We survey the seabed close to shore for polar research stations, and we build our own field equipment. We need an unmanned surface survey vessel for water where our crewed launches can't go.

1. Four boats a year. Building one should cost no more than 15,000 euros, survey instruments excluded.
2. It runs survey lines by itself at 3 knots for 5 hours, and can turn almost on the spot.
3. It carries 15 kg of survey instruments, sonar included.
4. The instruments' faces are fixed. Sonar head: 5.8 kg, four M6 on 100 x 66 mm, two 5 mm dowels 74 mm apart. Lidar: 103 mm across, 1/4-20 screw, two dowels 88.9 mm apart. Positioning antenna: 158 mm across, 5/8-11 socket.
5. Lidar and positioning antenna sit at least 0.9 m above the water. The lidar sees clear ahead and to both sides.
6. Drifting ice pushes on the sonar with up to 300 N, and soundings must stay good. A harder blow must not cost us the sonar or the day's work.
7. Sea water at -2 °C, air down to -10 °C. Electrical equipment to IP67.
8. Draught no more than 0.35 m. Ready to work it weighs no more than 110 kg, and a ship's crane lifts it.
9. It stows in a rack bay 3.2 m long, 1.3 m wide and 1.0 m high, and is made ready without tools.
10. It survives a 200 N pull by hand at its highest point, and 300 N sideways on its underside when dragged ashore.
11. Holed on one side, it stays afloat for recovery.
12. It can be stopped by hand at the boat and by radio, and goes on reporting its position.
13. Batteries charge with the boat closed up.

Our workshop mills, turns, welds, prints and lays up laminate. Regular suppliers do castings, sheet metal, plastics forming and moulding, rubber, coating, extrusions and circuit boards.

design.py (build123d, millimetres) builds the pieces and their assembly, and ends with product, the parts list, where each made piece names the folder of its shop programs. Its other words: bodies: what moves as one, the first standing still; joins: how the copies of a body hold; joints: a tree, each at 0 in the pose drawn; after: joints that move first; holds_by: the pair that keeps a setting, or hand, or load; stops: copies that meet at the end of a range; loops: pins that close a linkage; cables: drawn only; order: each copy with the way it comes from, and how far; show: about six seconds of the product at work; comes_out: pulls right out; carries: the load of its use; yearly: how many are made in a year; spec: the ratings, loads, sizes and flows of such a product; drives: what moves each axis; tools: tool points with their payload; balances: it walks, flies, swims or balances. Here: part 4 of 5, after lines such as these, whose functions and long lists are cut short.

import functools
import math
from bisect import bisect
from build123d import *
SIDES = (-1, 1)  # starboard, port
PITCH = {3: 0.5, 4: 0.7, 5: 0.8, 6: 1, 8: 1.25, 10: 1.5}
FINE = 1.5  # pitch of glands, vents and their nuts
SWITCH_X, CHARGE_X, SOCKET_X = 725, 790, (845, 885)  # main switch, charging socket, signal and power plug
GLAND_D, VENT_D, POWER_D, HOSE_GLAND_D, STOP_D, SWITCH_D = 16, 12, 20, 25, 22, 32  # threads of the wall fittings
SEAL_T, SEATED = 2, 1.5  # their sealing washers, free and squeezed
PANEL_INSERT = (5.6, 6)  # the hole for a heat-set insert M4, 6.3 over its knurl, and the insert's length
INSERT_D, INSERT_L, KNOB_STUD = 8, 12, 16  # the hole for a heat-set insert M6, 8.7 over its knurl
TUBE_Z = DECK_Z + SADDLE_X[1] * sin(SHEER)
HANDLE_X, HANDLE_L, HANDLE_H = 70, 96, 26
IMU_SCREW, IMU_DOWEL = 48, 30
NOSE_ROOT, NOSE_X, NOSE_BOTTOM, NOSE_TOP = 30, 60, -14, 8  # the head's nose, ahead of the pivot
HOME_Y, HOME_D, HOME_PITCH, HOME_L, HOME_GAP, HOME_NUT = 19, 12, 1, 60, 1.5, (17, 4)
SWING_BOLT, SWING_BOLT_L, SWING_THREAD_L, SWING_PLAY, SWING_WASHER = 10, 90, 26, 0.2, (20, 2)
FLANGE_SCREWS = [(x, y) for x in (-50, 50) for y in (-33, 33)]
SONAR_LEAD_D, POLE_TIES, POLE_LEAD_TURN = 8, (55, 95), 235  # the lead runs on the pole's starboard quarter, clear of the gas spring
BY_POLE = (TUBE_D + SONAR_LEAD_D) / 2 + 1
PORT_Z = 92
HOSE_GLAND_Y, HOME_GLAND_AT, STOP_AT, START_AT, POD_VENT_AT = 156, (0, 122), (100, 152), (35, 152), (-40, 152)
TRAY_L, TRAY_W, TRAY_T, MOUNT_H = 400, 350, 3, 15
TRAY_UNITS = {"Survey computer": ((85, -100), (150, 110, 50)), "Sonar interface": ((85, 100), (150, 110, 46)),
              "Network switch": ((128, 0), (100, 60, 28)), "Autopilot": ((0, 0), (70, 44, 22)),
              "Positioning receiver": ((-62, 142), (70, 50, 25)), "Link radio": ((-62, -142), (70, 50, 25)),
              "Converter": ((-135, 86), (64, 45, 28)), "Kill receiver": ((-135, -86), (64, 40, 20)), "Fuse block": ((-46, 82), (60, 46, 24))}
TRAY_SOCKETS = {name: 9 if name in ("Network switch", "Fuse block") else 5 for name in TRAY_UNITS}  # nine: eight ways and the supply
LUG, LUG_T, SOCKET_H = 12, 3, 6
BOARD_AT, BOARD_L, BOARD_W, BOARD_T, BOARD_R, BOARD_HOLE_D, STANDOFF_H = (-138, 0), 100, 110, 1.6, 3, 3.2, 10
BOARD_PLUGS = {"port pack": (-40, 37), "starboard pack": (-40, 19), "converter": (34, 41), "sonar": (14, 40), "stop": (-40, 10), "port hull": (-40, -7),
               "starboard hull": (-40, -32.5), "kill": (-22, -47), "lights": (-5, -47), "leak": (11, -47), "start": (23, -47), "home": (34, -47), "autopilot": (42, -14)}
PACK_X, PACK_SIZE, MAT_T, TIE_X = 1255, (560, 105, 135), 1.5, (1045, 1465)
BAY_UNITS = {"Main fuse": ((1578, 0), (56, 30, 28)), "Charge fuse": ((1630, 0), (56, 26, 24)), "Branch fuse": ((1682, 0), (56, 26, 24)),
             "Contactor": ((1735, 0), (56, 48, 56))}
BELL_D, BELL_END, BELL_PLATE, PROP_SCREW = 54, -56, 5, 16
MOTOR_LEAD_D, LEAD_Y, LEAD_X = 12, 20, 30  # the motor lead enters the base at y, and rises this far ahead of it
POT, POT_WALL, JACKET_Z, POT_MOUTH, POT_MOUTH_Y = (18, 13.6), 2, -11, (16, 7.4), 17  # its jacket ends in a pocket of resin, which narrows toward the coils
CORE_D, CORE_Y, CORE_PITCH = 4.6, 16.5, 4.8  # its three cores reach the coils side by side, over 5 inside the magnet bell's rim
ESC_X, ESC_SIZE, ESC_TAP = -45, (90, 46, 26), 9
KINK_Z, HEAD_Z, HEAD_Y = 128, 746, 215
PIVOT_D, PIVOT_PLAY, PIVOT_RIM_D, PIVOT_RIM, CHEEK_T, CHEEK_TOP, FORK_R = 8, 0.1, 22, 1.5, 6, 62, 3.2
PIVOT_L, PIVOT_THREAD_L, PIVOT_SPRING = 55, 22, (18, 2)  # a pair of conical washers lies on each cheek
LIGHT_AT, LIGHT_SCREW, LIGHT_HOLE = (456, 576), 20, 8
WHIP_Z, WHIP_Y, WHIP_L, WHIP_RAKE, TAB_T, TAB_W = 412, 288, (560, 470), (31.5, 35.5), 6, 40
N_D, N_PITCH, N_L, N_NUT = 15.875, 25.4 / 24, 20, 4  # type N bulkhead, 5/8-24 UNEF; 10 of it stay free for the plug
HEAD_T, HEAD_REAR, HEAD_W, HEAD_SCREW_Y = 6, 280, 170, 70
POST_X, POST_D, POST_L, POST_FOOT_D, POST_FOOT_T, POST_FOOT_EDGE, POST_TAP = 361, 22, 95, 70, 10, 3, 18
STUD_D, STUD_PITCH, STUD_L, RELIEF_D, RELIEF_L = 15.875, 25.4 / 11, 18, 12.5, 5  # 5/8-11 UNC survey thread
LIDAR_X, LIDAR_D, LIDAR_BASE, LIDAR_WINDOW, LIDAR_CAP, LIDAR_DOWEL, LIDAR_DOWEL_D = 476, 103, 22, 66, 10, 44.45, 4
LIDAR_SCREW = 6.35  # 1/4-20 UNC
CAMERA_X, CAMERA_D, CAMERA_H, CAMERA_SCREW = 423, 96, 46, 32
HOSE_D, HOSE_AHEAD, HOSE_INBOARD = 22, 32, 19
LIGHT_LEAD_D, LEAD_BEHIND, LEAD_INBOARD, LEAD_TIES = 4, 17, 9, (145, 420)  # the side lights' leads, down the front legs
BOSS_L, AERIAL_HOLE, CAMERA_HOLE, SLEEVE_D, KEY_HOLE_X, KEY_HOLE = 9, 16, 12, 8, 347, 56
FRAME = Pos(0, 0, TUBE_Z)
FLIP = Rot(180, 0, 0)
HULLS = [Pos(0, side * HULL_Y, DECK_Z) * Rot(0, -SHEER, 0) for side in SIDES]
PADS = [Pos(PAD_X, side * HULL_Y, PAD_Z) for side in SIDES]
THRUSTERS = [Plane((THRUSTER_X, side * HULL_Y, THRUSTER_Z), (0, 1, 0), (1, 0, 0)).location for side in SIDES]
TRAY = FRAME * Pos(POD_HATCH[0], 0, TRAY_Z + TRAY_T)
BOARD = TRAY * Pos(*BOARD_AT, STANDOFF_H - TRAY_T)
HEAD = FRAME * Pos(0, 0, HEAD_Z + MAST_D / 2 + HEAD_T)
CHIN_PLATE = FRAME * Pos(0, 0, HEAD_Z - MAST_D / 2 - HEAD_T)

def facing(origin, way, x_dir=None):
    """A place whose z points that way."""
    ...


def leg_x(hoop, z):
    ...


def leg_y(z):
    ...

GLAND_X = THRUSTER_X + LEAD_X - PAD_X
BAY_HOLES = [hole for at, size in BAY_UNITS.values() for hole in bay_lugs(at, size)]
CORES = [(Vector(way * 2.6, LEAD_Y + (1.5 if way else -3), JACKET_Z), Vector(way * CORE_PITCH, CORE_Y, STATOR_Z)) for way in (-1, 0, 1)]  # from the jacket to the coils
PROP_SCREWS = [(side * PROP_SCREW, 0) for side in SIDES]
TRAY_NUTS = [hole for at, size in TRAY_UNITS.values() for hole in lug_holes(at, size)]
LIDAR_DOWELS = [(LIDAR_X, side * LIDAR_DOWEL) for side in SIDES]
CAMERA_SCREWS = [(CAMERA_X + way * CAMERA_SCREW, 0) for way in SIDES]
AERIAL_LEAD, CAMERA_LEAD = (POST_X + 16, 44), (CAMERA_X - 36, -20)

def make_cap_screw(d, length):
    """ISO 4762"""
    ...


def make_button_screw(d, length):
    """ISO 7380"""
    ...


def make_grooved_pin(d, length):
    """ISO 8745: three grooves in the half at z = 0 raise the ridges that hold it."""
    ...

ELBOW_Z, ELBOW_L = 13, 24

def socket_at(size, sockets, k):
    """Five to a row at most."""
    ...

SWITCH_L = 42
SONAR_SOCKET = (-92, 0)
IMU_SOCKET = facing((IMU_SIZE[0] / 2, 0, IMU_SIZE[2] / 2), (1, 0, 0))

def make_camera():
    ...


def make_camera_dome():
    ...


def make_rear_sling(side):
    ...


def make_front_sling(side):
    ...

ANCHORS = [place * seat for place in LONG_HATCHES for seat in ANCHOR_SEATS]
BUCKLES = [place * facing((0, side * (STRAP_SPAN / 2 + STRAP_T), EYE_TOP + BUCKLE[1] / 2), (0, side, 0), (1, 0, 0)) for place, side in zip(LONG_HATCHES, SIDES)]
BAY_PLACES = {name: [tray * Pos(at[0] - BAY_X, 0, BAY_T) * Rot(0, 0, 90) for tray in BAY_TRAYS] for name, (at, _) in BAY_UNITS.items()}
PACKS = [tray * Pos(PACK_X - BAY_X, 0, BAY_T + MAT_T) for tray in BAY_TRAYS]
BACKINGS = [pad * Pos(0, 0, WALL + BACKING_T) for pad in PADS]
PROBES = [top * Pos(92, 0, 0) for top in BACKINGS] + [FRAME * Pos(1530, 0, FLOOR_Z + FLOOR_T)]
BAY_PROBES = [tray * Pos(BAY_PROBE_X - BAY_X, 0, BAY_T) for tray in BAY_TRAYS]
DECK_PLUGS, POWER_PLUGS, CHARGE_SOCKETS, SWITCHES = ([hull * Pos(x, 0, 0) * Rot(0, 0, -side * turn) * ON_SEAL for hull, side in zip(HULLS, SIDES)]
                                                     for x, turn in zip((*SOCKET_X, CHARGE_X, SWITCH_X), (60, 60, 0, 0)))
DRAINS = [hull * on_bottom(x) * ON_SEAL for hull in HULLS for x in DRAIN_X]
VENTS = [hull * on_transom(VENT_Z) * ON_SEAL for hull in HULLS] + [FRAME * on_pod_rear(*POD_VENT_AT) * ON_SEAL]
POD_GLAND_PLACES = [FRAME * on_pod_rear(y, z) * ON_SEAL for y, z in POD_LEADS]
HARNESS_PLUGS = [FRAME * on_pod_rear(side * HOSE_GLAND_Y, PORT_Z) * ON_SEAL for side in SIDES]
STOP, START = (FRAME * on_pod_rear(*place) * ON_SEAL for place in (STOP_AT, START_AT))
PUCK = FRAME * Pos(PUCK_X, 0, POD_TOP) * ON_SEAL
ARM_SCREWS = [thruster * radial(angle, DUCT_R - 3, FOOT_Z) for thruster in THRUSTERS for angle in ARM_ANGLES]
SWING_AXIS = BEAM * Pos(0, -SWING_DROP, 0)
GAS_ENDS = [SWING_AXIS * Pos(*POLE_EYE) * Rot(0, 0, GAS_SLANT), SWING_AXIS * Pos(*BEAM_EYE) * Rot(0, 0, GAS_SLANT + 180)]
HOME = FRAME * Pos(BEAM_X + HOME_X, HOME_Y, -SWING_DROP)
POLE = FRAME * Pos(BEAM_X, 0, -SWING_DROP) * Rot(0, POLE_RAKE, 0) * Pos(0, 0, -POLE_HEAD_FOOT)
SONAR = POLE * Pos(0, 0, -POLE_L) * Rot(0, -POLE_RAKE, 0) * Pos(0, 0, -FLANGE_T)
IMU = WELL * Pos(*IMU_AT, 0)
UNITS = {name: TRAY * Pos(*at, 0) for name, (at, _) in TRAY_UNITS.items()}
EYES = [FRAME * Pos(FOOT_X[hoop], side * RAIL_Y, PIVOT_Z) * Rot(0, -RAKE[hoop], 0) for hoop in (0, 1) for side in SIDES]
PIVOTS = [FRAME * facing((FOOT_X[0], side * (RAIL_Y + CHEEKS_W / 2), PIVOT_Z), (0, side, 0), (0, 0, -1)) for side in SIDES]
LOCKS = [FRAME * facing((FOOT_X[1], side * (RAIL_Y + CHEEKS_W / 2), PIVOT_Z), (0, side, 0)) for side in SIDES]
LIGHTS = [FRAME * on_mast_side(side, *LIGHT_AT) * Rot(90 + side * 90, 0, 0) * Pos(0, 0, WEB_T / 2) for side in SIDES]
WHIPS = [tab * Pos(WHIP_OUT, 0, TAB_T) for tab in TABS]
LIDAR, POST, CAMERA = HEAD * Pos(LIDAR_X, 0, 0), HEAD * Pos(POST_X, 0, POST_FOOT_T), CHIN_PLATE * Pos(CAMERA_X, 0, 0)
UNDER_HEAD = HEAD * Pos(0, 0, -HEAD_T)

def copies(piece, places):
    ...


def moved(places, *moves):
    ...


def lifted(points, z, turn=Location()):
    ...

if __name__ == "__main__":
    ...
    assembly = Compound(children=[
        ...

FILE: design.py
        *copies(make_grooved_pin(LIDAR_DOWEL_D, 10), moved([UNDER_HEAD], *lifted(LIDAR_DOWELS, 0))),  # Lidar dowel
        UNDER_HEAD * Pos(LIDAR_X, 0, 0) * FLIP * make_cap_screw(LIDAR_SCREW, 12.7),  # Lidar screw-1
        CAMERA * make_camera(),  # Camera-1
        CAMERA * make_camera_dome(),  # Camera dome-1
        *copies(make_button_screw(4, 12), moved([CHIN_PLATE], *lifted(CAMERA_SCREWS, HEAD_T))),  # Camera screw
        FRAME * make_rear_sling(-1),  # Starboard rear sling-1
        FRAME * make_rear_sling(1),  # Port rear sling-1
        FRAME * make_front_sling(-1),  # Starboard front sling-1
        FRAME * make_front_sling(1),  # Port front sling-1
    ])


# ======================================================================== Product
RED, BLACK, SILVER, STEEL = "#c4101a paint", "black paint", "aluminium", "stainless steel"
ALU, SHEET_ALU, ACETAL, STAINLESS = "aluminium 6061-T6", "aluminium 5052-H32", "acetal (POM)", "stainless steel 316"
MADE = {
    ("PC-ABS", RED): ["Hull shell", "Deck"],
    ("ASA", RED): ["Aft coaming", "Long coaming", "Pod coaming", "Aft lid", "Long lid", "Pod lid", "Pod shell", "Pod floor"],
    ("ASA", "light grey plastic"): ["Rear saddle bulkhead", "Rear bay bulkhead", "Front bay bulkhead", "Front saddle bulkhead", "Aft rib", "Long rib", "Pod rib", "Pod pillar",
                                    "Panel frame"],
    ("ASA", "black plastic"): ["Tube plug"],
    ("PETG", BLACK): ["Duct", "Motor base", "Nose cone", "Tail cone", "Right propeller", "Left propeller"],  # printed solid, and sealed with epoxy paint
    ("foam", "black rubber"): ["Aft gasket", "Long gasket", "Pod gasket", "Panel gasket"],
    ("rubber EPDM", "black rubber"): ["Liner", "Bracket gasket"],
    (ACETAL, "black plastic"): ["Pod spacer"],
    ("phenolic laminate", "#4a3020 plastic"): ["Pivot bush"],
    (STAINLESS, STEEL): ["Bearing tube", "Shaft", "Collar", "Swing sleeve"],
    (ALU, SILVER): ["Saddle", "Saddle cap", "Saddle block", "Backing plate", "Head plate", "Antenna post", "Post foot", "Hoop sleeve"],
    (ALU, "black anodised"): ["Rail end", "Mast foot", "Clamp seat", "Clamp cap", "Thruster bracket", "Skeg", "Camera plate"],
    (ALU, BLACK): ["Rear tube", "Front tube", "Rail", "Mast eye", "Light plate", "Window plate", "Whip tab",
                   "Sonar beam", "Beam hanger", "Beam lug", "Switch tab", "Pole head", "Sonar pole", "Pole lug", "Lower flange"],
    ("aluminium 6061-T4", BLACK): ["Rear hoop", "Front hoop"],
    (SHEET_ALU, SILVER): ["Battery tray", "Pack stop", "Electronics tray"],
    (SHEET_ALU, RED): ["Switch panel"],
    (SHEET_ALU, BLACK): ["Centre deck"],
    ("FR4", "green plastic"): ["Control board"],
}
STANDARD = {  # A4 stainless; machine screws without a lock nut go in with a medium thread locker that is safe on plastics; under water, with insulating paste
    "ISO4762 M3x16": ["Propeller screw"], "ISO4762 M4x10": ["Controller screw"], "ISO4762 M5x40": ["Head screw"], "ISO4762 M6x20": ["Sonar screw"],
    "ISO4762 M6x25": ["Front saddle screw"], "ISO4762 M6x30": ["Clamp screw"], "ISO4762 M6x65": ["Rear saddle screw"], "ISO4762 M8x30": ["Post screw"],
    "ISO4762 M8x40": ["Pod screw"], "ISO4762 M6x22": ["Bracket screw"], "ISO7380 M3x6": ["Board screw"],
    "ISO7380 M4x8": ["Strap screw", "Tray screw", "Light screw", "Switchgear screw", "Unit screw", "Panel screw"], "ISO7380 M4x10": ["Handle screw", "Inertial unit screw"],
    "ISO7380 M4x12": ["Camera screw", "Mount screw"], "ISO7380 M5x16": ["Bay screw"], "ISO7380 M5x12": ["Anode screw"], "ISO7380 M8x16": ["Centre deck screw"],
    "ISO10642 M6x20": ["Duct screw"], "ISO4026 M4x5": ["Collar screw"], "TAPPING 3.5x13": ["Arm screw"],
    "TAPPING 3.5x19": ["Cone screw"], "ISO7040 M5": ["Bay nut"], "CLINCH M4": ["Clinch nut"], "ISO7040 M8": ["Pivot nut"], "STANDOFF M3x10": ["Standoff"],
    "ISO7040 M10": ["Swing nut"], "ISO7089 M10": ["Swing washer"], "ISO4017 M10x50": ["Stop screw"], "ISO4032 M10": ["Stop screw nut"], "DIN6799 8": ["Spring clip"],
}


def thread(d, start, end, male=False, pitch=None):
    start, end = ([0, 0, p] if isinstance(p, (int, float)) else list(p) for p in (start, end))
    return {"male": male, "d": d, "pitch": pitch or PITCH.get(d, FINE), "from": start, "to": end}


def tapped_at(d, points, depth):
    return [thread(d, (x, y, 0), (x, y, depth)) for x, y in points]


def unit(name, finish, material, grams, *threads):
    return {"bought": name, "finish": finish, "material": material, "grams": grams, **({"threads": list(threads)} if threads else {})}


def pair(x):
    return [(-x, 0), (x, 0)]


DARK, WHITE, GREY, PA = "black plastic", "white plastic", "dark grey plastic", "PA6"
MOTOR = "flooded brushless outrunner motor 24 V 650 W, 46 x 25 stator and magnet bell sealed in epoxy, sensorless"
LIDAR_UNIT = "16-channel spinning lidar 12 V 10 W, IP67, with its motor, bearings and encoder"
CAMERA_UNIT, LIGHT_UNIT = "dome network camera 12 V 4 W, IP67", "LED side light 24 V 1 W, IP67"
FOAM, SLING = "two-part closed-cell buoyancy foam, 35 kg/m3, poured", "polyester webbing sling, 500 kg"
BAY_FOAM, ADHESIVE = "two-part closed-cell polyurethane resin foam, 48 kg/m3, poured", "gap-filling methacrylate resin adhesive"
GAS_SPRING = "stainless gas spring 14/28, 1900 N, stroke 50, 228 long, with clevises, for -30 C, damped as it extends in any position"
PROBE = "optical leak probe 5 V 15 mA, three wires, open collector that conducts while dry"
LID_STRAP = "polyester strap 25 mm with stainless over-centre buckle"
BOUGHT = {
    "Knob insert": unit("heat-set threaded insert M6 x 12, for an 8.0 hole", "brass", "brass", 2.5, thread(6, 0, -INSERT_L)),
    "Strap insert": unit("heat-set threaded insert M4 x 8, for a 5.6 hole", "brass", "brass", 1, thread(4, 0, -8)),
    "Panel insert": unit("heat-set threaded insert M4 x 6, for a 5.6 hole", "brass", "brass", 0.7, thread(4, 0, -PANEL_INSERT[1])),
    "Duct insert": unit("stainless heat-set threaded insert M6 x 12, for an 8.0 hole", STEEL, STAINLESS, 2.5, thread(6, 0, -INSERT_L)),
    "Motor gland": unit("cable gland M20 x 1.5 for 10 to 14 mm, long thread, IP68", DARK, PA, 12, thread(POWER_D, 0, -12, True)),
    "Gland": unit("cable gland M16 x 1.5, long thread, IP68", DARK, PA, 7, thread(GLAND_D, 0, -12, True)),
    "Stern foam": unit(FOAM, "#e8dca8 plastic", "foam", 460), "Bow foam": unit(FOAM, "#e8dca8 plastic", "foam", 310),
    **{side + " bay foam": unit(BAY_FOAM, "#e8dca8 plastic", "foam", 185) for side in ("Starboard", "Port")},
    "Seam strip": unit("extruded ABS joining strip 40 x 2, from the roll", "light grey plastic", "ABS", 445),
    "Block bed": unit(ADHESIVE, "#d8d4c0 plastic", "acrylic", 14), "Floor bond": unit(ADHESIVE, "#d8d4c0 plastic", "acrylic", 225),
    "Lead potting": unit("polyurethane potting resin for cables under water, poured", DARK, "TPU", 2),
    "Lid strap": unit(LID_STRAP, "black fabric", "fabric", 8), "Lid buckle": unit(LID_STRAP, STEEL, STAINLESS, 10),
    "Strap anchor": unit("footman loop 25", STEEL, STAINLESS, 6),
    "Shaft bush": unit("flanged plain bush 8 x 12 x 10, fluted, of a bearing polymer for use under water that does not swell", GREY, "PPS-GF40", 1),
    "Thrust ring": unit("silicon carbide thrust ring 14 x 24 x 2.5, grooved, for water pumps", GREY, "ceramic", 2.3),
    "Thrust runner": unit("silicon carbide thrust washer 8 x 24 x 1.5, lapped, for water pumps", GREY, "ceramic", 1.9),
    "Anode": unit("zinc button anode 28", "zinc", "zinc", 27),
    "Swing bolt": unit("hexagon bolt ISO 4014 M10 x 90, A4-80", STEEL, STAINLESS, 67, thread(SWING_BOLT, SWING_THREAD_L - SWING_BOLT_L, -SWING_BOLT_L, True)),
    "Swing shim": unit("shim washer 10.2 x 24, from a set 0.25 to 2 thick", STEEL, STAINLESS, 3),
    "Swing bush": unit("flanged plain bush 16 x 18 x 12, of a bearing polymer for use under water that does not swell", GREY, "PPS-GF40", 1.5),
    "Lug bush": unit("plain bush 10 x 12 x 8, of a bearing polymer for use under water that does not swell", GREY, "PPS-GF40", 0.5),
    "Gas spring tube": unit(GAS_SPRING, STEEL, STAINLESS, 270), "Gas spring rod": unit(GAS_SPRING, STEEL, STAINLESS, 190),
    "Spring pin": unit("clevis pin 10 x 20 with groove", STEEL, STAINLESS, 17),
    "Home switch": unit("inductive proximity switch M12 x 1, 5 to 30 V, NPN, 2 mm on any metal, IP68", STEEL, STAINLESS, 25, thread(HOME_D, 0, HOME_L - 6, True, HOME_PITCH)),
    "Home switch nut": unit("lock nut M12 x 1", STEEL, STAINLESS, 4, thread(HOME_D, 0, HOME_NUT[1], pitch=HOME_PITCH)),
    "Pivot pin": unit("hexagon bolt ISO 4014 M8 x 55, A4-80", STEEL, STAINLESS, 26, thread(PIVOT_D, PIVOT_THREAD_L - PIVOT_L, -PIVOT_L, True)),
    "Pivot washer": unit("conical spring washer DIN 6796 M8", STEEL, STAINLESS, 3.1),
    "Keel guard": unit("self-adhesive keel guard strip 20 x 3", "black rubber", "rubber", 140),
    "Stator": unit(MOTOR, "copper", "copper", 170),
    "Magnet bell": unit(MOTOR, "blackened steel", "stainless steel 430", 180, *[thread(3, (x, y, BELL_END), (x, y, BELL_END + BELL_PLATE)) for x, y in PROP_SCREWS]),
    "Motor controller": unit("potted brushless motor controller 24 V 60 A, limited to 40 A, reversing, with precharge", "#2050a0 paint", ALU, 180),
    "Battery": unit("LiFePO4 battery pack 25.6 V 48 Ah, IP67, with protection, thermistor and heater thermostat", GREY, "ABS", 9000),
    "Heater mat": unit("silicone heater mat 24 V 30 W with thermostat and thermal fuse", "#b04828 rubber", "silicone", 100),
    "Battery strap": unit("cam buckle strap 25 mm", "black fabric", "fabric", 40),
    "Main fuse": unit("sealed fuse holder with 50 A bolt-in fuse, 32 V, IP67", DARK, PA, 60),
    "Branch fuse": unit("sealed fuse holder with 10 A blade fuse, 32 V, IP67", DARK, PA, 25),
    "Charge fuse": unit("sealed fuse holder with 20 A blade fuse, 32 V, IP67", DARK, PA, 25),
    "Main switch": unit("battery main switch 48 V 100 A, with a key that comes out only when off, panel mount M32 x 1.5, IP67 with the key in or out", DARK, PA, 130, thread(SWITCH_D, 0, -SWITCH_L, True)),
    "Switch nut": unit("lock nut M32 x 1.5", DARK, PA, 6, thread(SWITCH_D, 0, 7)),
    "Charge socket": unit("keyed 3-pole charging socket with screw cap M20 x 1.5, 29.2 V 20 A, IP68", DARK, PA, 25, thread(POWER_D, 0, -14, True)),
    "Power plug": unit("keyed right-angle 2-pole plug and panel socket M20 x 1.5, 20 A, IP68", DARK, PA, 32, thread(POWER_D, 0, -10, True)),
    "Power nut": unit("lock nut M20 x 1.5", DARK, PA, 3, thread(POWER_D, 0, 5)),
    "Contactor": unit("sealed contactor 100 A, normally open, coil 24 V 3 W", DARK, PA, 190),
    "Leak probe": unit(PROBE, "#2050a0 plastic", "ABS", 4),
    "Bay probe": unit(PROBE + ", on a stalk, panel mount M12 x 1.5", "#2050a0 plastic", "ABS", 8, thread(VENT_D, 0, -10, True)),
    "Drain plug": unit("flush drain plug with socket M16 x 1.5", STEEL, STAINLESS, 18, thread(GLAND_D, 0, -10, True)),
    "Deck plug": unit("keyed right-angle 8-pole signal plug and panel socket M16 x 1.5, 3 A, IP68", DARK, PA, 25, thread(GLAND_D, 0, -10, True)),
    "Vent": unit("membrane vent M12 x 1.5, IP68", DARK, PA, 4, thread(VENT_D, 0, -10, True)),
    **{name + " seal": unit(f"sealing washer M{d} x {SEAL_T}, EPDM", "black rubber", "rubber EPDM", 0.4)
       for name, d in (("Vent", VENT_D), ("Gland", GLAND_D), ("Stop button", STOP_D), ("Harness", HOSE_GLAND_D), ("Power", POWER_D), ("Switch", SWITCH_D))},
    "Pod washer": unit("bonded sealing washer M8, stainless with EPDM lip", STEEL, STAINLESS, 1.5),
    "Bracket washer": unit("bonded sealing washer M6, stainless with EPDM lip", STEEL, STAINLESS, 1),
    "Mount washer": unit("bonded sealing washer M4, stainless with EPDM lip", STEEL, STAINLESS, 0.5),
    "Saddle pin": unit("grooved pin ISO 8745 6 x 16", STEEL, STAINLESS, 3.5), "Lidar dowel": unit("grooved pin ISO 8745 4 x 10", STEEL, STAINLESS, 1),
    "Spigot pin": unit("grooved pin ISO 8745 6 x 50", STEEL, STAINLESS, 11),
    "Vent nut": unit("lock nut M12 x 1.5", DARK, PA, 2, thread(VENT_D, 0, 5)),
    "Gland nut": unit("lock nut M16 x 1.5", DARK, PA, 2, thread(GLAND_D, 0, 5)),
    "Harness plug": unit("keyed hybrid plug and panel socket M25 x 1.5, IP68", DARK, PA, 60, thread(HOSE_GLAND_D, 0, -12, True)),
    "Harness nut": unit("lock nut M25 x 1.5", DARK, PA, 4, thread(HOSE_GLAND_D, 0, 6)),
    "Stop button": unit("latching emergency stop switch 22 mm, normally closed, 24 V 3 A, IP67", "#c0281e plastic", PA, 45, thread(STOP_D, 0, -12, True)),
    "Start button": unit("push button switch 16 mm, normally open, IP67", STEEL, STAINLESS, 15, thread(GLAND_D, 0, -22, True)),
    "Stop button nut": unit("lock nut M22 x 1.5", DARK, PA, 4, thread(STOP_D, 0, 6)),
    "Knob": unit("star knob 25 with stainless stud M6 x 16", DARK, PA, 10, thread(6, 0, -KNOB_STUD, True)),
    "Eye bolt": unit("eye bolt DIN 580 M8", STEEL, STAINLESS, 50, thread(8, 0, -13, True)),
    "Handle": unit("pull handle 8 x 96", STEEL, STAINLESS, 50, *tapped_at(4, pair(HANDLE_L / 2), 9)),
    "Inertial unit": unit("inertial measuring unit 12 V 2 W, IP68", BLACK, ALU, 220, *tapped_at(4, pair(IMU_SCREW), 9)),
    "Sonar": unit("multibeam sonar head 400 kHz, 24 V 40 W", GREY, "PVC", 5800, *tapped_at(6, FLANGE_SCREWS, -14)),
    "Heading antenna": unit("GNSS antenna, through-hole mount M16 x 1.5", WHITE, "ASA", 110, thread(GLAND_D, 0, -12, True)),
    "Rubber mount": unit("rubber mount 16 x 15, tapped M4 at both ends", "black rubber", "rubber", 8, thread(4, 0, 6), thread(4, MOUNT_H, MOUNT_H - 6)),
    "Survey computer": unit("fanless computer 12 V 15 W", GREY, ALU, 850),
    "Sonar interface": unit("sonar interface unit 24 V 10 W", SILVER, ALU, 750),
    "Network switch": unit("8-port Ethernet switch 12 V 4 W", "#2050a0 paint", ALU, 210),
    "Fuse block": unit("distribution block 12 V, 8 fused two-pole ways", DARK, PA, 70),
    "Autopilot": unit("autopilot 5 V 2 W", "#d07020 plastic", "ABS", 75),
    "Positioning receiver": unit("two-antenna RTK GNSS receiver 12 V 2 W", SILVER, ALU, 120),
    "Link radio": unit("5 GHz link radio 12 V 6 W", WHITE, ALU, 130),
    "Converter": unit("DC converter 24 V to 12 V 6 A", SILVER, ALU, 140),
    "Kill receiver": unit("2.4 GHz control receiver 12 V 1 W with kill relay", DARK, "ABS", 50),
    "Grommet": unit("split rubber grommet for a 16 hole in 6 plate", "black rubber", "rubber", 2),
    **{name: {**unit("cable tie 7.6, weatherproof", DARK, PA, 2), "flexible": True} for name in ("Hose tie", "Lead tie", "Pole tie")},
    "Lock pin": unit("ball lock pin 8 x 30", DARK, STAINLESS, 30),
    "Side light": unit(LIGHT_UNIT, "chrome", STAINLESS, 80, *tapped_at(4, pair(LIGHT_SCREW), 7)),
    "Green lens": unit(LIGHT_UNIT, "#10d060 plastic", "PC", 15), "Red lens": unit(LIGHT_UNIT, "#e01818 plastic", "PC", 15),
    "Link whip": unit("glass-fibre omni antenna 5 GHz, 560 long, N bulkhead", "#8c8e96 plastic", "PVC", 220, thread(N_D, 0, -N_L, True, N_PITCH)),
    "Control whip": unit("glass-fibre omni antenna 2.4 GHz, 470 long, N bulkhead", "#8c8e96 plastic", "PVC", 190, thread(N_D, 0, -N_L, True, N_PITCH)),
    "Whip nut": unit("bulkhead nut 5/8-24 UNEF", STEEL, STAINLESS, 4, thread(N_D, 0, N_NUT, pitch=N_PITCH)),
    "Positioning antenna": unit("GNSS survey antenna 158, 5/8-11 socket", WHITE, "ASA", 400, thread(STUD_D, 0, STUD_L + 3, pitch=STUD_PITCH)),
    "Lidar base": unit(LIDAR_UNIT, SILVER, ALU, 420, thread(LIDAR_SCREW, 0, 9, pitch=1.27)),
    "Lidar window": unit(LIDAR_UNIT, "#18140c plastic", "PC", 50), "Lidar cap": unit(LIDAR_UNIT, SILVER, ALU, 110), "Lidar rotor": unit(LIDAR_UNIT, GREY, ALU, 320),
    "Lidar screw": unit("socket cap screw 1/4-20 x 1/2", STEEL, STAINLESS, 5, thread(LIDAR_SCREW, 0, -12.7, True, 1.27)),
    "Camera": unit(CAMERA_UNIT, WHITE, ALU, 300, *tapped_at(4, pair(CAMERA_SCREW), -9)), "Camera dome": unit(CAMERA_UNIT, "#5a3c40 plastic", "PC", 40),
    **{f"{side} {end} sling": unit(f"{SLING}, {length}", "#e8203c fabric", "fabric", 150) for side in ("Starboard", "Port") for end, length in (("rear", "1 m"), ("front", "1.2 m"))},
}
PIECES = {**{name: {"folder": name.lower().replace(" ", "_"), "material": material, "finish": finish} for (material, finish), names in MADE.items() for name in names},
          **{name: {"bought": size, "finish": STEEL, "material": STAINLESS} for size, names in STANDARD.items() for name in names}, **BOUGHT}


def named(name, last=1, first=1):
    """The names of a piece's copies, from first to last."""
    return [f"{name}-{k}" for k in range(first, last + 1)]


def nth(name, k, each=1):
    """The copies of a piece in the k-th hull, thruster or clamp, from 0."""
    return named(name, (k + 1) * each, k * each + 1)


def joined(how, some, others):
    """Each of some with its share of the others."""
    return [[a, others[k * len(others) // len(some)], how] for k, a in enumerate(some)]


def at(place, x=0, y=0, z=0):
    return (place * Pos(x, y, z)).position


def toward(place, x=0, y=0, z=1):
    return [round(v, 6) for v in (at(place, x, y, z) - at(place)).normalized()]


def put(names, way=(0, 0, 1), travel=30):
    return {"put": [names] if isinstance(names, str) else names, "from": list(way), "travel": travel}


def each_along(names, places, travel=20, z=1):
    """One step for each copy, along the z of its place."""
    return [put(name, toward(place, z=z), travel) for name, place in zip(names, places)]


def built(name, steps, way=(0, 0, 1), travel=30):
    return [{"group": name, "steps": steps}, put("@" + name, way, travel)]


PROPELLERS = ["Right propeller-1", "Left propeller-1"]
BULKHEADS = ["Rear saddle bulkhead", "Rear bay bulkhead", "Front bay bulkhead", "Front saddle bulkhead"]
LIDAR_PARTS = ["Lidar base-1", "Lidar window-1", "Lidar cap-1", "Lidar rotor-1"]
SLINGS = [f"{side} {end} sling-1" for end in ("rear", "front") for side in ("Starboard", "Port")]
HOOPS, SHELLS, DECKS = ["Rear hoop-1", "Front hoop-1"], named("Hull shell", 2), named("Deck", 2)
BAY_NUTS = 2 * len(BAY_HOLES)
TRAY_CLINCH_NUTS = named("Clinch nut", BAY_NUTS + len(TRAY_NUTS), BAY_NUTS + 1)
MAST = [*HOOPS, *named("Hoop sleeve", 4), *named("Mast eye", 4), *named("Pivot bush", 8), *named("Light plate", 2), *named("Window plate", 2), *named("Side light", 2), "Green lens-1",
        "Red lens-1", *named("Light screw", 4), *named("Whip tab", 2), "Link whip-1", "Control whip-1", *named("Whip nut", 2), "Head plate-1", "Camera plate-1",
        *named("Head screw", 4), "Post foot-1", "Antenna post-1", "Post screw-1", "Positioning antenna-1", *LIDAR_PARTS[:3], *named("Lidar dowel", 2),
        "Lidar screw-1", "Camera-1", "Camera dome-1", *named("Camera screw", 2), "Grommet-1", *named("Hose tie", 6), *named("Lead tie", 4)]
SONAR_ARM = ["Pole head-1", *named("Swing bush", 2), "Stop screw-1", "Stop screw nut-1", "Sonar pole-1", "Pole lug-1", "Lug bush-1", "Lower flange-1", "Sonar-1",
             *named("Sonar screw", 4), *named("Pole tie", 2), "Anode-3", "Anode screw-3"]
GAS_PARTS = ["Gas spring tube-1", "Gas spring rod-1"]
FOAMS = ["Stern foam", "Bow foam", "Starboard bay foam", "Port bay foam"]

# Bonds are methacrylate, the welds TIG; the thrust rings take epoxy, the liners contact cement; keel guards and heater mats are self-adhesive.
JOINS = [
    *[join for name in (*BULKHEADS, *FOAMS, "Seam strip", "Backing plate", "Keel guard") for join in joined("glue", named(name, 2), SHELLS)],
    *[join for name in ("Seam strip", "Aft coaming", "Long coaming", "Panel frame") for join in joined("glue", named(name, 2), DECKS)],
    *joined("glue", named("Saddle block", 4), DECKS), *joined("glue", named("Block bed", 4), named("Saddle block", 4)),
    *joined("glue", named("Block bed", 4), [copy for k in (0, 1) for name in BULKHEADS[::3] for copy in nth(name, k)]),
    *joined("glue", named("Leak probe", 3), [*named("Backing plate", 2), "Pod floor-1"]),
    *joined("glue", named("Heater mat", 2), named("Battery tray", 2)), *joined("tie", sorted(2 * named("Lid strap", 2)), named("Strap anchor", 4)),
    *joined("glue", named("Aft rib", 4), named("Aft lid", 2)), *joined("glue", named("Long rib", 4), named("Long lid", 2)), *joined("glue", named("Pod rib", 4), ["Pod lid-1"]),
    *joined("press", named("Clinch nut", BAY_NUTS), named("Battery tray", 2)), *joined("press", TRAY_CLINCH_NUTS, ["Electronics tray-1"]),
    *joined("tie", named("Battery strap", 4), named("Battery", 2)), *joined("tie", named("Battery strap", 4), named("Battery tray", 2)),
    *joined("press", named("Knob insert", 8), named("Aft coaming", 2)), *joined("press", named("Knob insert", 16, 9), named("Long coaming", 2)),
    *joined("press", named("Knob insert", 24, 17), ["Pod coaming-1"]), *joined("press", named("Strap insert", 8), named("Long coaming", 2)),
    *joined("press", named("Panel insert", 12), named("Panel frame", 2)), *joined("weld", named("Pack stop", 4), named("Battery tray", 2)),
    *joined("glue", named("Lead potting", 2), named("Motor base", 2)),
    *joined("press", named("Duct insert", 8), named("Duct", 2)), *joined("press", named("Shaft bush", 4), named("Bearing tube", 2)),

    *joined("glue", named("Bearing tube", 2), named("Motor base", 2)), *joined("glue", named("Stator", 2), named("Bearing tube", 2)),
    *joined("press", named("Shaft", 2), named("Magnet bell", 2)), *joined("glue", named("Thrust ring", 4), named("Bearing tube", 2)),
    *joined("glue", named("Thrust runner", 4), ["Collar-1", "Magnet bell-1", "Collar-2", "Magnet bell-2"]), *joined("weld", named("Skeg", 2), named("Thruster bracket", 2)),
    *joined("glue", named("Tube plug", 4), ["Rear tube-1", "Front tube-1"]), *joined("press", named("Saddle pin", 4), named("Saddle cap", 4)),
    *joined("glue", named("Rail end", 4), 2 * named("Rail", 2)), *joined("press", named("Spigot pin", 6), named("Rail end", 6)),
    *[join for name in ("Rail end", "Clamp cap") for join in joined("clamp", named(name, 4), ["Rear tube-1", "Front tube-1"])],
    *joined("clamp", named("Mast foot", 4) + named("Clamp seat", 8), 6 * named("Rail", 2)), *joined("clamp", named("Clamp cap", 16, 5), 6 * named("Rail", 2)),
    *joined("glue", named("Rail end", 6, 5), ["Sonar beam-1"]), *joined("clamp", named("Rail end", 6, 5) + named("Clamp cap", 18, 17), 2 * named("Rail", 2)),
    *joined("weld", [*named("Beam hanger", 2), "Beam lug-1"], ["Sonar beam-1"]), *joined("weld", ["Switch tab-1"], ["Beam lug-1"]),
    *joined("weld", ["Pole head-1", "Lower flange-1", "Pole lug-1"], ["Sonar pole-1"]), *joined("weld", ["Pole lug-1"], ["Lower flange-1"]),
    *joined("press", named("Swing bush", 2), ["Pole head-1"]), *joined("press", named("Lug bush", 2), ["Pole lug-1", "Beam lug-1"]),
    *joined("snap", named("Spring clip", 2), named("Spring pin", 2)), *joined("glue", ["Pod coaming-1"], ["Pod shell-1"]),
    *[join for part in ("Pod floor-1", "Pod shell-1") for join in joined("glue", ["Floor bond-1", *named("Pod pillar", 4)], [part])],
    *joined("press", named("Standoff", 4), ["Electronics tray-1"]), *joined("weld", named("Mast eye", 4), HOOPS),
    *[join for hoop in HOOPS for join in joined("weld", named("Light plate", 2) + named("Window plate", 2), [hoop])],
    *joined("weld", named("Whip tab", 2), HOOPS[:1]), *joined("glue", named("Hoop sleeve", 4), HOOPS), *joined("press", named("Pivot bush", 8), named("Mast eye", 4)),
    *joined("press", named("Lidar dowel", 2), ["Head plate-1"]),
    *joined("tie", named("Hose tie", 6), HOOPS[:1]), *joined("tie", named("Lead tie", 4), HOOPS[1:]), *joined("tie", named("Pole tie", 2), ["Sonar pole-1"]),
    *joined("tie", SLINGS, ["Rear tube-1", "Front tube-1"]), *joined("glue", named("Liner", 4), 2 * ["Rear tube-1", "Front tube-1"]),
]

# ---- Order of assembly
AHEAD, ASTERN, PORT, STARBOARD, BELOW = (1, 0, 0), (-1, 0, 0), (0, 1, 0), (0, -1, 0), (0, 0, -1)
DECK_UP, DECK_DOWN, DECK_AHEAD, DECK_ASTERN = (toward(HULLS[0], *way) for way in ((0, 0, 1), BELOW, AHEAD, ASTERN))
POD_OUT, POD_IN = toward(STOP), toward(STOP, z=-1)


def thruster_steps(k):
    rotor = [put(nth("Magnet bell", k)), put(nth("Shaft", k), AHEAD, 40), put(nth("Thrust runner", 2 * k + 1), AHEAD, 70)]
    collar = [put(nth("Collar", k)), put(nth("Thrust runner", 2 * k), ASTERN, 10)]
    motor = [put(nth("Bearing tube", k)), put(nth("Shaft bush", 2 * k), AHEAD, 15), put(nth("Shaft bush", 2 * k + 1), ASTERN, 15),
             put(nth("Stator", k), ASTERN, 35), put(nth("Motor base", k), AHEAD, 35), {"put": nth("Lead potting", k), "in_place": "poured"},
             put(nth("Thrust ring", 2 * k), AHEAD, 10), put(nth("Thrust ring", 2 * k + 1), ASTERN, 10),
             *built(f"rotor {k + 1}", rotor, ASTERN, 70), *built(f"collar {k + 1}", collar, AHEAD, 20), put(nth("Collar screw", k), (0, 1, 0), 10),
             put(nth("Nose cone", k), AHEAD, 25), put(nth("Cone screw", k, 2), AHEAD, 50)]
    drive = [put(nth("Duct", k)), put(nth("Duct insert", k, 4), travel=15), *built(f"motor {k + 1}", motor, AHEAD, 60), *each_along(nth("Arm screw", k, 4), ARM_SCREWS[4 * k:])]
    return [put(nth("Thruster bracket", k)), put(nth("Skeg", k), BELOW, 12), put(nth("Anode", k), (0, -1, 0), 10), put(nth("Anode screw", k), (0, -1, 0), 16),
            *built(f"drive {k + 1}", drive, ASTERN, 150), put(nth("Duct screw", k, 4), travel=24), put(nth("Bracket gasket", k, 2), travel=10)]


def hull_steps(k):
    bolts, nuts = nth("Bay screw", k, 4), nth("Bay nut", k, 4)
    bay = [put(nth("Battery tray", k)), put(nth("Pack stop", k, 2), DECK_UP, 35), put(nth("Clinch nut", k, len(BAY_HOLES)), DECK_DOWN, 5),
           put(nth("Rear bay bulkhead", k), DECK_ASTERN), put(nth("Front bay bulkhead", k), DECK_AHEAD),
           put(bolts[:2], DECK_ASTERN, 20), put(bolts[2:], DECK_AHEAD, 20), put(nuts[:2], DECK_AHEAD, 14), put(nuts[2:], DECK_ASTERN, 14),
           put([copy for name in (*BAY_UNITS, "Heater mat", "Bay probe") for copy in nth(name, k)], DECK_UP, 75), put(nth("Vent nut", k + 3), DECK_DOWN, 70),
           put(nth("Switchgear screw", k, len(BAY_HOLES)), DECK_UP, 10)]
    deck = [put(nth("Deck", k)), put(nth("Saddle block", k, 2) + nth("Panel frame", k), DECK_DOWN, 60), put(nth("Aft coaming", k) + nth("Long coaming", k), DECK_UP),
            put(nth("Knob insert", k, 4) + nth("Knob insert", k + 2, 4) + nth("Panel insert", k, 6), DECK_UP, 15),
            *[put(nth(name, 2 * k + n, each), toward(ANCHORS[n]), 12) for n in (0, 1) for name, each in (("Strap insert", 2), ("Strap anchor", 1), ("Strap screw", 2))],
            *[put(nth(name, k), toward(VENTS[k]), 15) for name in ("Vent seal", "Vent")], put(nth("Vent nut", k), toward(VENTS[k], z=-1), 10)]
    panel = [put(nth("Switch panel", k)), put(nth("Gland seal", k + 4) + nth("Power seal", k) + nth("Power seal", k + 2) + nth("Switch seal", k), DECK_UP),
             put([copy for name in ("Deck plug", "Power plug", "Charge socket", "Main switch") for copy in nth(name, k)], DECK_UP, 50),
             put(nth("Gland nut", k + 4) + nth("Power nut", k) + nth("Power nut", k + 2) + nth("Switch nut", k), DECK_DOWN, 45)]
    return [put(nth("Hull shell", k)), put(nth("Backing plate", k), travel=260), put(nth("Motor controller", k) + nth("Leak probe", k), travel=240),
            put(nth("Controller screw", k, 2), travel=14), put(nth("Power seal", k + 4), BELOW, 12), put(nth("Motor gland", k), BELOW, 16),
            *[put(nth(name, n), toward(DRAINS[n], z=z), 15) for n in (2 * k, 2 * k + 1) for name, z in (("Gland seal", 1), ("Drain plug", 1), ("Gland nut", -1))],
            *built(f"battery bay {k + 1}", bay, DECK_UP, 250), put(nth(BULKHEADS[0], k) + nth(BULKHEADS[3], k), DECK_UP, 220),
            {"put": [copy for name in FOAMS for copy in nth(name, k)], "in_place": "poured"}, put(nth("Seam strip", k), DECK_UP),
            *built(f"deck {k + 1}", deck, DECK_UP, 70), {"put": nth("Block bed", k, 2), "in_place": "poured"},
            put(nth("Panel gasket", k), DECK_UP), *built(f"switch panel {k + 1}", panel, DECK_UP, 50), put(nth("Panel screw", k, 6), DECK_UP, 12),
            put(nth("Keel guard", k), DECK_DOWN), *built(f"thruster {k + 1}", thruster_steps(k), BELOW, 40),
            put(nth("Bracket washer", k, 4), BELOW, 10), put(nth("Bracket screw", k, 4), BELOW, 25),
            put(PROPELLERS[k], ASTERN, 70), put(nth("Tail cone", k), ASTERN, 30), put(nth("Propeller screw", k, 2), ASTERN, 45), put(nth("Saddle", k), DECK_UP)]


def clamp_steps(first, last, way):
    return [put(named("Clamp cap", last, first), way, 35), put(named("Clamp screw", 2 * last, 2 * first - 1), way, 33)]


def ribbed_lid(hatch, k, ribs, way):
    steps = [put(nth(hatch + " lid", k)), put(nth(hatch + " rib", k, ribs), [-v for v in way])]
    return built(f"{hatch.lower()} lid {k + 1}", steps, way, 45)


def rail_steps(k, way):
    pins = nth("Spigot pin", k) + nth("Spigot pin", k + 2)
    return built(f"rail {k + 1}", [put(nth("Rail", k)), put(nth("Rail end", k), ASTERN, 40), put(nth("Rail end", k + 2), AHEAD, 40), put(pins, PORT, 55)], way)


def pivot_steps(k):
    washers, outward, inward = nth("Pivot washer", k, 4), toward(PIVOTS[k]), toward(PIVOTS[k], z=-1)
    return [*[put(name, outward, 10) for name in washers[:2]], put(nth("Pivot pin", k), outward, 58), *[put(name, inward, 25) for name in washers[2:] + nth("Pivot nut", k)]]


BEAM_STEPS = [
    put("Sonar beam-1"), put("Beam lug-1", PORT, 250), put("Switch tab-1"), put("Beam hanger-1", STARBOARD, 220), put("Beam hanger-2", PORT, 220),
    put("Rail end-5", STARBOARD, 40), put("Rail end-6", PORT, 40), put(named("Spigot pin", 6, 5), AHEAD, 55), put("Lug bush-2", PORT, 10)]
FRAME_STEPS = [
    put("Rear tube-1"), *rail_steps(0, AHEAD), *built("sonar beam", BEAM_STEPS, PORT), *clamp_steps(17, 17, STARBOARD), *rail_steps(1, PORT), *clamp_steps(18, 18, PORT),
    *clamp_steps(1, 2, ASTERN), put("Front tube-1", AHEAD), *clamp_steps(3, 4, AHEAD),
    put(named("Liner", 2), (0, -1, 0), 120), put(named("Liner", 4, 3), (0, 1, 0), 120),
    put(["Tube plug-1", "Tube plug-3"], (0, -1, 0), 20), put(["Tube plug-2", "Tube plug-4"], (0, 1, 0), 20),
    put(named("Mast foot", 4) + named("Clamp seat", 4)), *clamp_steps(5, 12, BELOW)]
POLE_STEPS = [
    put("Sonar pole-1"), put("Pole head-1", toward(POLE)), put("Lower flange-1", BELOW), put("Pole lug-1", ASTERN),
    put("Swing bush-1", STARBOARD, 15), put(["Swing bush-2", "Lug bush-1"], PORT, 15), put("Swing sleeve-1", PORT, 62),
    *built("stop screw", [put("Stop screw-1"), put("Stop screw nut-1", travel=40)], BELOW, 40),
    put("Anode-3", travel=12), put("Anode screw-3", travel=16), put("Sonar-1", BELOW), put(named("Sonar screw", 4), travel=24), {"put": named("Pole tie", 2), "in_place": "tied"}]
SWING_STEPS = [  # with the stop screw backed off, the gas spring is pinned at its full length; winding the screw in again loads it
    put(named("Swing shim", 2), BELOW, 50), put("Swing washer-1", STARBOARD, 10), put("Swing bolt-1", STARBOARD, 95), put("Swing washer-2", PORT, 20), put("Swing nut-1", PORT, 20),
    put(GAS_PARTS, toward(GAS_ENDS[0], 0, 1, 0), 40), put(named("Spring pin", 2), STARBOARD, 30),
    *[put(nth("Spring clip", k), toward(end, -1, 0, 0), 12) for k, end in enumerate(GAS_ENDS)], put("Home switch-1", travel=50), put("Home switch nut-1", travel=20)]
WELL_STEPS = [put("Centre deck-1"), put(["Handle-1", "Inertial unit-1"]), put(named("Handle screw", 2) + named("Inertial unit screw", 2), BELOW, 50)]
POD_TOP_STEPS = [
    put("Pod shell-1"), put(["Pod coaming-1", "Gland seal-14"]), put("Heading antenna-1"), put(named("Knob insert", 24, 17), travel=15), put("Gland nut-14", BELOW, 14),
    put([*named("Gland seal", 13, 7), *named("Harness seal", 2), "Gland seal-15", "Stop button seal-1", "Vent seal-3"], POD_OUT),
    put([*named("Gland", 7), *named("Harness plug", 2), "Start button-1", "Stop button-1", "Vent-3"], POD_OUT, 45),
    put([*named("Gland nut", 13, 7), *named("Harness nut", 2), "Gland nut-15", "Stop button nut-1", "Vent nut-3"], POD_IN, 45)]
TRAY_STEPS = [
    put("Electronics tray-1"), put(named("Standoff", 4) + TRAY_CLINCH_NUTS, BELOW, 14), put(["Control board-1", *[name + "-1" for name in TRAY_UNITS]]),
    put(named("Board screw", 4) + named("Unit screw", len(TRAY_NUTS)), travel=10)]
POD_STEPS = [
    put("Pod floor-1"), put([*named("Rubber mount", 4), *named("Pod washer", 4), *named("Pod pillar", 4), "Leak probe-3"]),
    put(named("Mount washer", 4), BELOW, 5), put(named("Mount screw", 4), BELOW, 14),
    put(named("Pod screw", 4), travel=45), put(named("Pod spacer", 4), BELOW, 40), put(named("Clamp seat", 8, 5), BELOW, 20),
    *built("pod top", POD_TOP_STEPS, travel=110), {"put": ["Floor bond-1"], "in_place": "poured"},
    *built("electronics", TRAY_STEPS, travel=160), put(named("Tray screw", 4), travel=12)]
HEAD_STEPS = [
    put("Head plate-1"), put([*named("Lidar dowel", 2), "Post foot-1", "Grommet-1"], travel=12), put("Post screw-1", BELOW, 35), put("Antenna post-1"),
    put(LIDAR_PARTS), put("Lidar screw-1", BELOW, 16), put("Positioning antenna-1")]
CAMERA_STEPS = [put("Camera plate-1"), put(["Camera-1", "Camera dome-1"], BELOW), put(named("Camera screw", 2), travel=16)]
MAST_STEPS = [
    put(HOOPS[0]), put(named("Light plate", 2) + named("Window plate", 2), AHEAD), put(HOOPS[1], AHEAD), *each_along(named("Mast eye", 4), EYES, 25, -1),
    *[put(nth("Whip tab", k), (0, side, 0)) for k, side in enumerate(SIDES)], put(named("Hoop sleeve", 4)),
    put(named("Pivot bush", 8)[::2], (0, -1, 0), 10), put(named("Pivot bush", 8)[1::2], (0, 1, 0), 10),
    *[step for k, lens in enumerate(("Green lens-1", "Red lens-1")) for step in (put([*nth("Side light", k), lens], toward(LIGHTS[k])),
                                                                                {"put": nth("Light screw", k, 2), "path": [[30 * v for v in toward(LIGHTS[k], z=-1)], [400, 0, 0]]})],
    *each_along(["Link whip-1", "Control whip-1"], WHIPS, 30), *each_along(named("Whip nut", 2), WHIPS, 18, -1),
    *built("camera", CAMERA_STEPS, BELOW, 20), *built("masthead", HEAD_STEPS), put(named("Head screw", 4), travel=45),
    {"put": named("Hose tie", 6) + named("Lead tie", 4), "in_place": "tied"}]
ORDER = [
    *built("starboard hull", hull_steps(0)), *built("frame", FRAME_STEPS, DECK_UP, 60), *built("port hull", hull_steps(1), DECK_DOWN, 60),
    *[step for k in range(4) for step in built(f"saddle cap {k + 1}", [put(nth("Saddle cap", k)), put(nth("Saddle pin", k), DECK_UP, 20)], DECK_UP, 40)],
    put(named("Rear saddle screw", 8) + named("Front saddle screw", 8), DECK_UP, 70),
    *built("sonar", POLE_STEPS, BELOW, 80), *SWING_STEPS,
    *built("centre deck", WELL_STEPS, travel=60), put([*named("Centre deck screw", 3), "Eye bolt-1"], travel=20),
    *built("pod", POD_STEPS, travel=60), *clamp_steps(13, 16, BELOW),
    *built("mast", MAST_STEPS, travel=40), *pivot_steps(0), *pivot_steps(1), *each_along(named("Lock pin", 2), LOCKS, 42),
    put(named("Battery", 2), DECK_UP, 250), {"put": named("Battery strap", 4), "in_place": "tied"},
    put(named("Aft gasket", 2) + named("Long gasket", 2), DECK_UP),
    *[step for hatch in ("Aft", "Long") for k in (0, 1) for step in ribbed_lid(hatch, k, 2, DECK_UP)], put(named("Knob", 16), DECK_UP, 20),
    *[{"put": nth("Lid strap", k), "in_place": "tied"} for k in (0, 1)], *each_along(named("Lid buckle", 2), BUCKLES, 10),
    put("Pod gasket-1"), *ribbed_lid("Pod", 0, 4, (0, 0, 1)), put(named("Knob", 24, 17), travel=20), {"put": SLINGS, "in_place": "tied"}]


# ---- Cables
def lead(d, colour, *corners, moving=0, body="mast", radius=None):
    """A cable by its corners, each rounded as widely as there is room; the first corners, as many as moving, move with that body."""
    runs = [b - a for a, b in zip(corners, corners[1:])]
    turns = [0, *(math.tan(math.radians(a.get_angle(b)) / 2) for a, b in zip(runs, runs[1:])), 0]
    through = []
    for k, corner in enumerate(corners):
        beside = [(j, runs[j]) for j in (k - 1, k) if 0 <= j < len(runs)]
        bend = min(radius or 5 * d, *((run.length - 1) / max(turns[j] + turns[j + 1], 1e-6) for j, run in beside))
        for j, run in beside:
            way = run.normalized()
            point = corner + way * bend * turns[k] * (1 if j == k else -1)
            through.append([body if k < moving else "boat", [round(v, 1) for v in point], [round(v, 3) for v in way]])
    return {"d": d, "finish": colour + " rubber", "through": through}


def over(d, colour, a, b, z, *between):
    """From one upright socket over to another, at the height z."""
    return lead(d, colour, a, Vector(a.X, a.Y, z), *between, Vector(b.X, b.Y, z), b)


def socket(place, size, sockets, k):
    return at(place, *socket_at(size, sockets, k), size[2] + SOCKET_H)


def on_tray(name, k):
    return socket(UNITS[name], TRAY_UNITS[name][1], TRAY_SOCKETS[name], k)


def on_board(name, x=0):
    return at(BOARD * Pos(x, 0, 0), *BOARD_PLUGS[name], BOARD_T + 2)


def into_pod(gland):
    return [at(gland, z=60), at(gland, z=-42)]


def down_to(end, z, *before):
    """The last corners of a lead that rises behind its gland and comes down on a socket."""
    return [*before, Vector(before[-1].X + 12, before[-1].Y, TUBE_Z + z), Vector(end.X, end.Y, TUBE_Z + z), end]


def hull_cables(k):
    hull, side, name = HULLS[k], SIDES[k], ("starboard", "port")[k]
    gear = lambda unit_name, n: socket(BAY_PLACES[unit_name][k], BAY_UNITS[unit_name][1], 4 if unit_name == "Contactor" else 2, n)
    controller = lambda n: socket(BACKINGS[k] * Pos(ESC_X, 0, 0), ESC_SIZE, 4, n)
    pole = lambda y: at(PACKS[k], PACK_SIZE[0] / 2 - 25, y, PACK_SIZE[2] + SOCKET_H)
    under_deck = lambda x, y, z=-28: at(hull, x, y, z)
    high = lambda point, z=-28: Vector(point.X, point.Y, at(hull, point.X, 0, z).Z)
    # Every lead to the switch panel runs on past its terminal and back: these bights let the panel come 100 out of the deck.
    to_panel = lambda x, y, z, past, pin, end=-10: [under_deck(x - past, y, z), under_deck(x - past, y, -68), under_deck(x, pin, -68), under_deck(x, pin, end)]
    to_plug = lambda n, y, z, pin: to_panel(SOCKET_X[n], y, z, 40, pin)
    to_switch = lambda way: [under_deck(x, way * y, -36) for x, y in ((1500, 86), (SWITCH_X - 70, 86), (SWITCH_X - 70, 40), (SWITCH_X, 40), (SWITCH_X, SWITCH_D / 2))]
    to_charge = lambda y: [under_deck(1460, y, -46), under_deck(930, y, -46), *to_panel(CHARGE_X, y, -42, 30, y / 14, -12)]
    mat = lambda y: [at(PACKS[k], PACK_SIZE[0] / 2 + x, y, z) for x, z in ((0, 0), (19, 0), (19, 165))]
    gland, loop = at(PADS[k], GLAND_X), controller(0).Z + 50
    inside = [
        lead(6, "red", pole(30), high(pole(30), -36), high(gear("Main fuse", 1), -36), gear("Main fuse", 1)),
        lead(6, "red", gear("Main fuse", 0), high(gear("Main fuse", 0), -36), *to_switch(-1)),
        lead(6, "red", gear("Contactor", 3), high(gear("Contactor", 3), -36), under_deck(1680, 86, -36), *to_switch(1)),
        lead(6, "red", gear("Contactor", 0), high(gear("Contactor", 0)), under_deck(1640, -66), under_deck(420, -66), high(controller(2)), controller(2)),
        lead(6, "black", pole(-30), high(pole(-30)), under_deck(1400, -48), under_deck(480, -48), high(controller(3), -40), controller(3)),
        over(3, "red", gear("Contactor", 3), gear("Branch fuse", 1), gear("Contactor", 3).Z + 16),
        lead(3, "red", gear("Branch fuse", 0), high(gear("Branch fuse", 0), -22), under_deck(1560, 14, -22), under_deck(980, 30, -30), *to_plug(1, 30, -30, 3)),
        lead(3, "black", pole(-30), high(pole(-30), -18), under_deck(1400, -30, -18), under_deck(980, -30, -30), *to_plug(1, -30, -30, -3)),
        over(4, "red", gear("Main fuse", 0), gear("Charge fuse", 0), gear("Main fuse", 0).Z + 24),
        lead(4, "red", gear("Charge fuse", 1), high(gear("Charge fuse", 1), -46), *to_charge(72)),
        lead(4, "black", pole(-30), high(pole(-30), -46), *to_charge(-72)),
        lead(4, "grey", gear("Contactor", 2), high(gear("Contactor", 2)), under_deck(1660, 62), under_deck(930, 62, -38), *to_plug(0, 62, -38, 4)),
        lead(3, "grey", pole(0), high(pole(0), -38), under_deck(1440, -20, -38), *to_plug(0, -20, -38, -4)),
        lead(3, "grey", controller(1), high(controller(1), -30), under_deck(420, 46), *to_panel(SOCKET_X[0], 46, -28, -40, 1)),
        lead(3, "blue", at(PROBES[k], z=10), high(at(PROBES[k]), -44), under_deck(470, 56, -44), *to_panel(SOCKET_X[0], 56, -44, -40, -1)),
        lead(3, "blue", at(BAY_PROBES[k], z=10), high(at(BAY_PROBES[k]), -20), under_deck(1700, 74, -20), *to_plug(0, 74, -20, 2)),
        lead(3, "orange", *mat(6), high(gear("Branch fuse", 0), -48), gear("Branch fuse", 0)),
        lead(3, "orange", *mat(-6), at(PACKS[k], PACK_SIZE[0] / 2 - 25, -30, 165), pole(-30)),
        lead(MOTOR_LEAD_D, "black", controller(0), Vector(controller(0).X, gland.Y, loop), Vector(gland.X, gland.Y, loop), at(THRUSTERS[k], 0, LEAD_Y, LEAD_X),
             at(THRUSTERS[k], 0, LEAD_Y, JACKET_Z), radius=3 * MOTOR_LEAD_D),
        *[lead(CORE_D, colour, at(THRUSTERS[k], *start), at(THRUSTERS[k], *end)) for colour, (start, end) in zip(("red", "yellow", "blue"), CORES)]]
    outside = []
    for n, (colour, y, z, plug) in enumerate((("black", 327, -12, " hull"), ("red", 317, -16, " pack"))):
        place, port = (DECK_PLUGS, POWER_PLUGS)[n][k], POD_GLAND_PLACES[(1 - n, 4 + n)[k]]
        outside.append(lead(7, colour, at(place, ELBOW_L, 0, ELBOW_Z), at(place, 100, 0, ELBOW_Z), at(FRAME, 975 + 20 * n, side * y, z), at(FRAME, 1310 + 14 * n, side * y, z),
                            at(FRAME, 1325 + 14 * n, side * (y - 10), 42), at(FRAME, 1345 + 14 * n, side * 200, 64 + 10 * n),
                            *down_to(on_board(name + plug), 158, *into_pod(port))))
    return inside + outside


def mast_cables(k):
    side = SIDES[k]
    by_leg = lambda z, ahead=HOSE_AHEAD, inboard=HOSE_INBOARD: at(FRAME, leg_x(0, z) + ahead, side * (leg_y(z) - inboard), z)
    bight = [at(FRAME, x, side * 205, z) for x, z in ((915, 20), (1085, -140), (1290, 16))]  # hangs under the centre deck, and pays out when the mast folds
    run = [at(FRAME, 745, side * 208, 44), *bight, at(HARNESS_PLUGS[k], z=76), at(HARNESS_PLUGS[k], z=34)]
    bend = 8 * HOSE_D  # the leads of light and whip join the hose, and run in it to the plug
    hose = lead(HOSE_D, "black", HOSE_TOPS[k], by_leg(HEAD_Z), by_leg(140), *run, moving=3, radius=bend)
    by_front = lambda z, inboard=LEAD_INBOARD: at(FRAME, leg_x(1, z) - LEAD_BEHIND, side * (leg_y(z) - inboard), z)
    to_pivot = [at(FRAME, x, side * y, z) for x, y, z in ((745, 232, 100), (715, 215, 62))]
    light = lead(LIGHT_LEAD_D, "black", at(LIGHTS[k], z=-BOSS_L), at(LIGHTS[k], z=-34), by_front(LIGHT_AT[1] - 50, 30), by_front(LIGHT_AT[1] - 110), by_front(LEAD_TIES[0] - 8),
                 by_front(LEAD_TIES[0] - 55), *to_pivot, *run, moving=7, radius=bend)
    whip = lead(5, "black", at(WHIPS[k], z=-N_L), at(WHIPS[k], z=-70), by_leg(WHIP_Z - 110, -26, 0), by_leg(WHIP_Z - 160, -4, 26), by_leg(WHIP_Z - 225, 40, 26), *run,
                moving=5, radius=bend)
    return [hose, light, whip]


def from_harness(k, y, end, z, d=3):
    return lead(d, "black", *down_to(end, z, at(HARNESS_PLUGS[k], y, 0, -12), at(HARNESS_PLUGS[k], y, 0, -36 - y)))


LIDAR_SOCKET = LIDAR * Rot(0, 0, 220) * facing((LIDAR_D / 2 + 10, 0, 11), (1, 0, 0))
HOSE_TOPS = [at(FRAME, leg_x(0, HEAD_Z) + HOSE_AHEAD, side * 88, HEAD_Z) for side in SIDES]
IMU_RUN = [at(IMU * IMU_SOCKET, z=SOCKET_H), at(IMU * IMU_SOCKET, z=36),
           *[at(FRAME, *point) for point in ((1250, 225, 53), (1300, 180, 72), (1335, 90, 50), (1345, 22, 52), (1385, 22, PORT_Z + 3))]]
LOOM = TRAY.position.Z + 78
BESIDE_POLE = POLE * Rot(0, 0, POLE_LEAD_TURN) * Pos(BY_POLE, 0, 0)
SONAR_RUN = [at(SONAR, *SONAR_SOCKET, 16), at(SONAR, *SONAR_SOCKET, 46), at(SONAR, -58, -48, 46), at(BESIDE_POLE, z=-POLE_TIES[1] - 40), at(BESIDE_POLE, z=20 - POLE_TIES[0]),
             at(POLE, -4, -56, 0), at(SWING_AXIS, z=64), at(SWING_AXIS, z=150)]  # behind the pole, out of the ice's way, and then along the line of the pivot, where it only twists
HOME_TOP = NOSE_TOP + HOME_GAP + HOME_L
HOME_RUN = [at(HOME, z=HOME_TOP), at(HOME, z=HOME_TOP + 22), at(HOME, 36, -5, HOME_TOP + 22), *[at(FRAME, x, 0, z) for x, z in ((1255, -24), (1345, -16), (1362, HOME_GLAND_AT[1] + 3))]]
# Supply
#   25.6 V, 40 A peak, in each hull, in 10 mm2: pack - 50 A fuse - main switch on deck - contactor - motor controller. The minus goes straight to the controller.
#   Three phases to the stator, in 3 x 6 mm2: 11 W a metre at 40 A.
#   29.2 V, 15 A from a shore charger, in 4 mm2: charging socket on deck - 20 A fuse - 50 A fuse - pack.
#   24 V, 5 A: from each main switch by a 10 A branch fuse to the heater mat, and by the red deck lead to the control board, where diodes join the packs.
#   Behind a slow 7 A fuse it feeds the converter and, each by a fast fuse of its own, the sonar (3.5 A), the coils and the lights. With both main switches off, nothing draws current.
#   12 V, 4 A: converter - fuse block - computer, network switch, receiver, both radios, inertial unit; lidar and camera through the starboard mast harness.
#   5 V, 1 A: control board - autopilot, watchdog.
#   5 V, 0.1 A, from a second, short-proof regulator: the five leak probes and the sonar's home switch, three wires each. A drowned lead cannot pull the autopilot down.
#   Stop chain, 24 V, 0.25 A: stop button - kill relay - each contactor's coil - its transistor at the watchdog. Any of the three cuts the drives; radios and positioning stay on.
#   The watchdog senses the chain, and keeps the coils off after a stop until the start button is pressed or the operator arms the boat anew.
#   Each leak probe holds its own input low while it is dry; a wet one, or a broken lead, raises the alarm and sends the boat home, under power.
#   The home switch goes by the control board to the autopilot, which marks the soundings taken off the stop, and runs that stretch again.
#   The black deck lead carries coil, throttle, both leak probes with their supply, and pack data. The motors have no encoder and no brake. Each heater mat has its own thermostat.
CABLES = [
    *hull_cables(0), *hull_cables(1), *mast_cables(0), *mast_cables(1),
    lead(5, "black", at(LIDAR_SOCKET), at(LIDAR_SOCKET, z=26), at(HEAD, 392, -100, 11), at(HEAD, 362, -118, -14), HOSE_TOPS[0] + Vector(6, -12, 0), moving=5),
    lead(4, "black", at(CHIN_PLATE, *CAMERA_LEAD, BOSS_L), at(CHIN_PLATE, *CAMERA_LEAD, 23), at(FRAME, HOSE_TOPS[0].X, -50, HEAD_Z), HOSE_TOPS[0], moving=4),
    lead(4, "black", at(HEAD, *AERIAL_LEAD, POST_FOOT_T + POST_L), at(FRAME, *AERIAL_LEAD, HEAD_Z), at(FRAME, HOSE_TOPS[1].X, 60, HEAD_Z), HOSE_TOPS[1], moving=4, radius=12),
    lead(SONAR_LEAD_D, "black", *SONAR_RUN, at(FRAME, 1250, -22, -24), at(FRAME, 1340, -22, -16), at(FRAME, 1355, -22, PORT_Z + 3),
         *down_to(on_tray("Sonar interface", 0), 182, at(POD_GLAND_PLACES[2], z=-42)), moving=7, body="sonar"),
    lead(4, "grey", *HOME_RUN, *down_to(on_board("home"), 146, at(POD_GLAND_PLACES[6], z=-42))),
    lead(5, "black", *IMU_RUN, *down_to(on_tray("Autopilot", 1), 172, at(POD_GLAND_PLACES[3], z=-42))),
    lead(2, "red", *IMU_RUN, *down_to(on_tray("Fuse block", 5), 160, at(POD_GLAND_PLACES[3], z=-42)), radius=25),  # its supply cores part from it in the pod
    from_harness(0, -8, on_tray("Link radio", 0), 150), from_harness(0, 8, on_board("lights", -2.5), 140),
    *[from_harness(0, y, on_tray("Network switch", 5 + n), 176 + 5 * n, 4) for n, y in enumerate((-4, 0))],  # lidar and camera
    *[from_harness(0, y, on_tray("Fuse block", 6 + n), 164 + 4 * n) for n, y in enumerate((3, 5.5))],
    from_harness(1, -6, on_tray("Kill receiver", 0), 186), from_harness(1, 0, on_board("lights", 2.5), 178), from_harness(1, 6, on_tray("Positioning receiver", 0), 150),
    lead(3, "green", at(START, z=-22), at(START, z=-60), Vector(on_board("start").X, on_board("start").Y, at(START).Z - 3), on_board("start")),
    lead(4, "yellow", at(STOP, z=-38), at(STOP, z=-70), Vector(on_board("stop").X, on_board("stop").Y, at(STOP).Z - 3), on_board("stop")),
    lead(3, "black", at(PUCK, z=-12), at(PUCK, z=-36), on_tray("Positioning receiver", 1) + Vector(0, 0, 54), on_tray("Positioning receiver", 1)),
    over(3, "blue", at(PROBES[2], z=10), on_board("leak"), LOOM - 40),
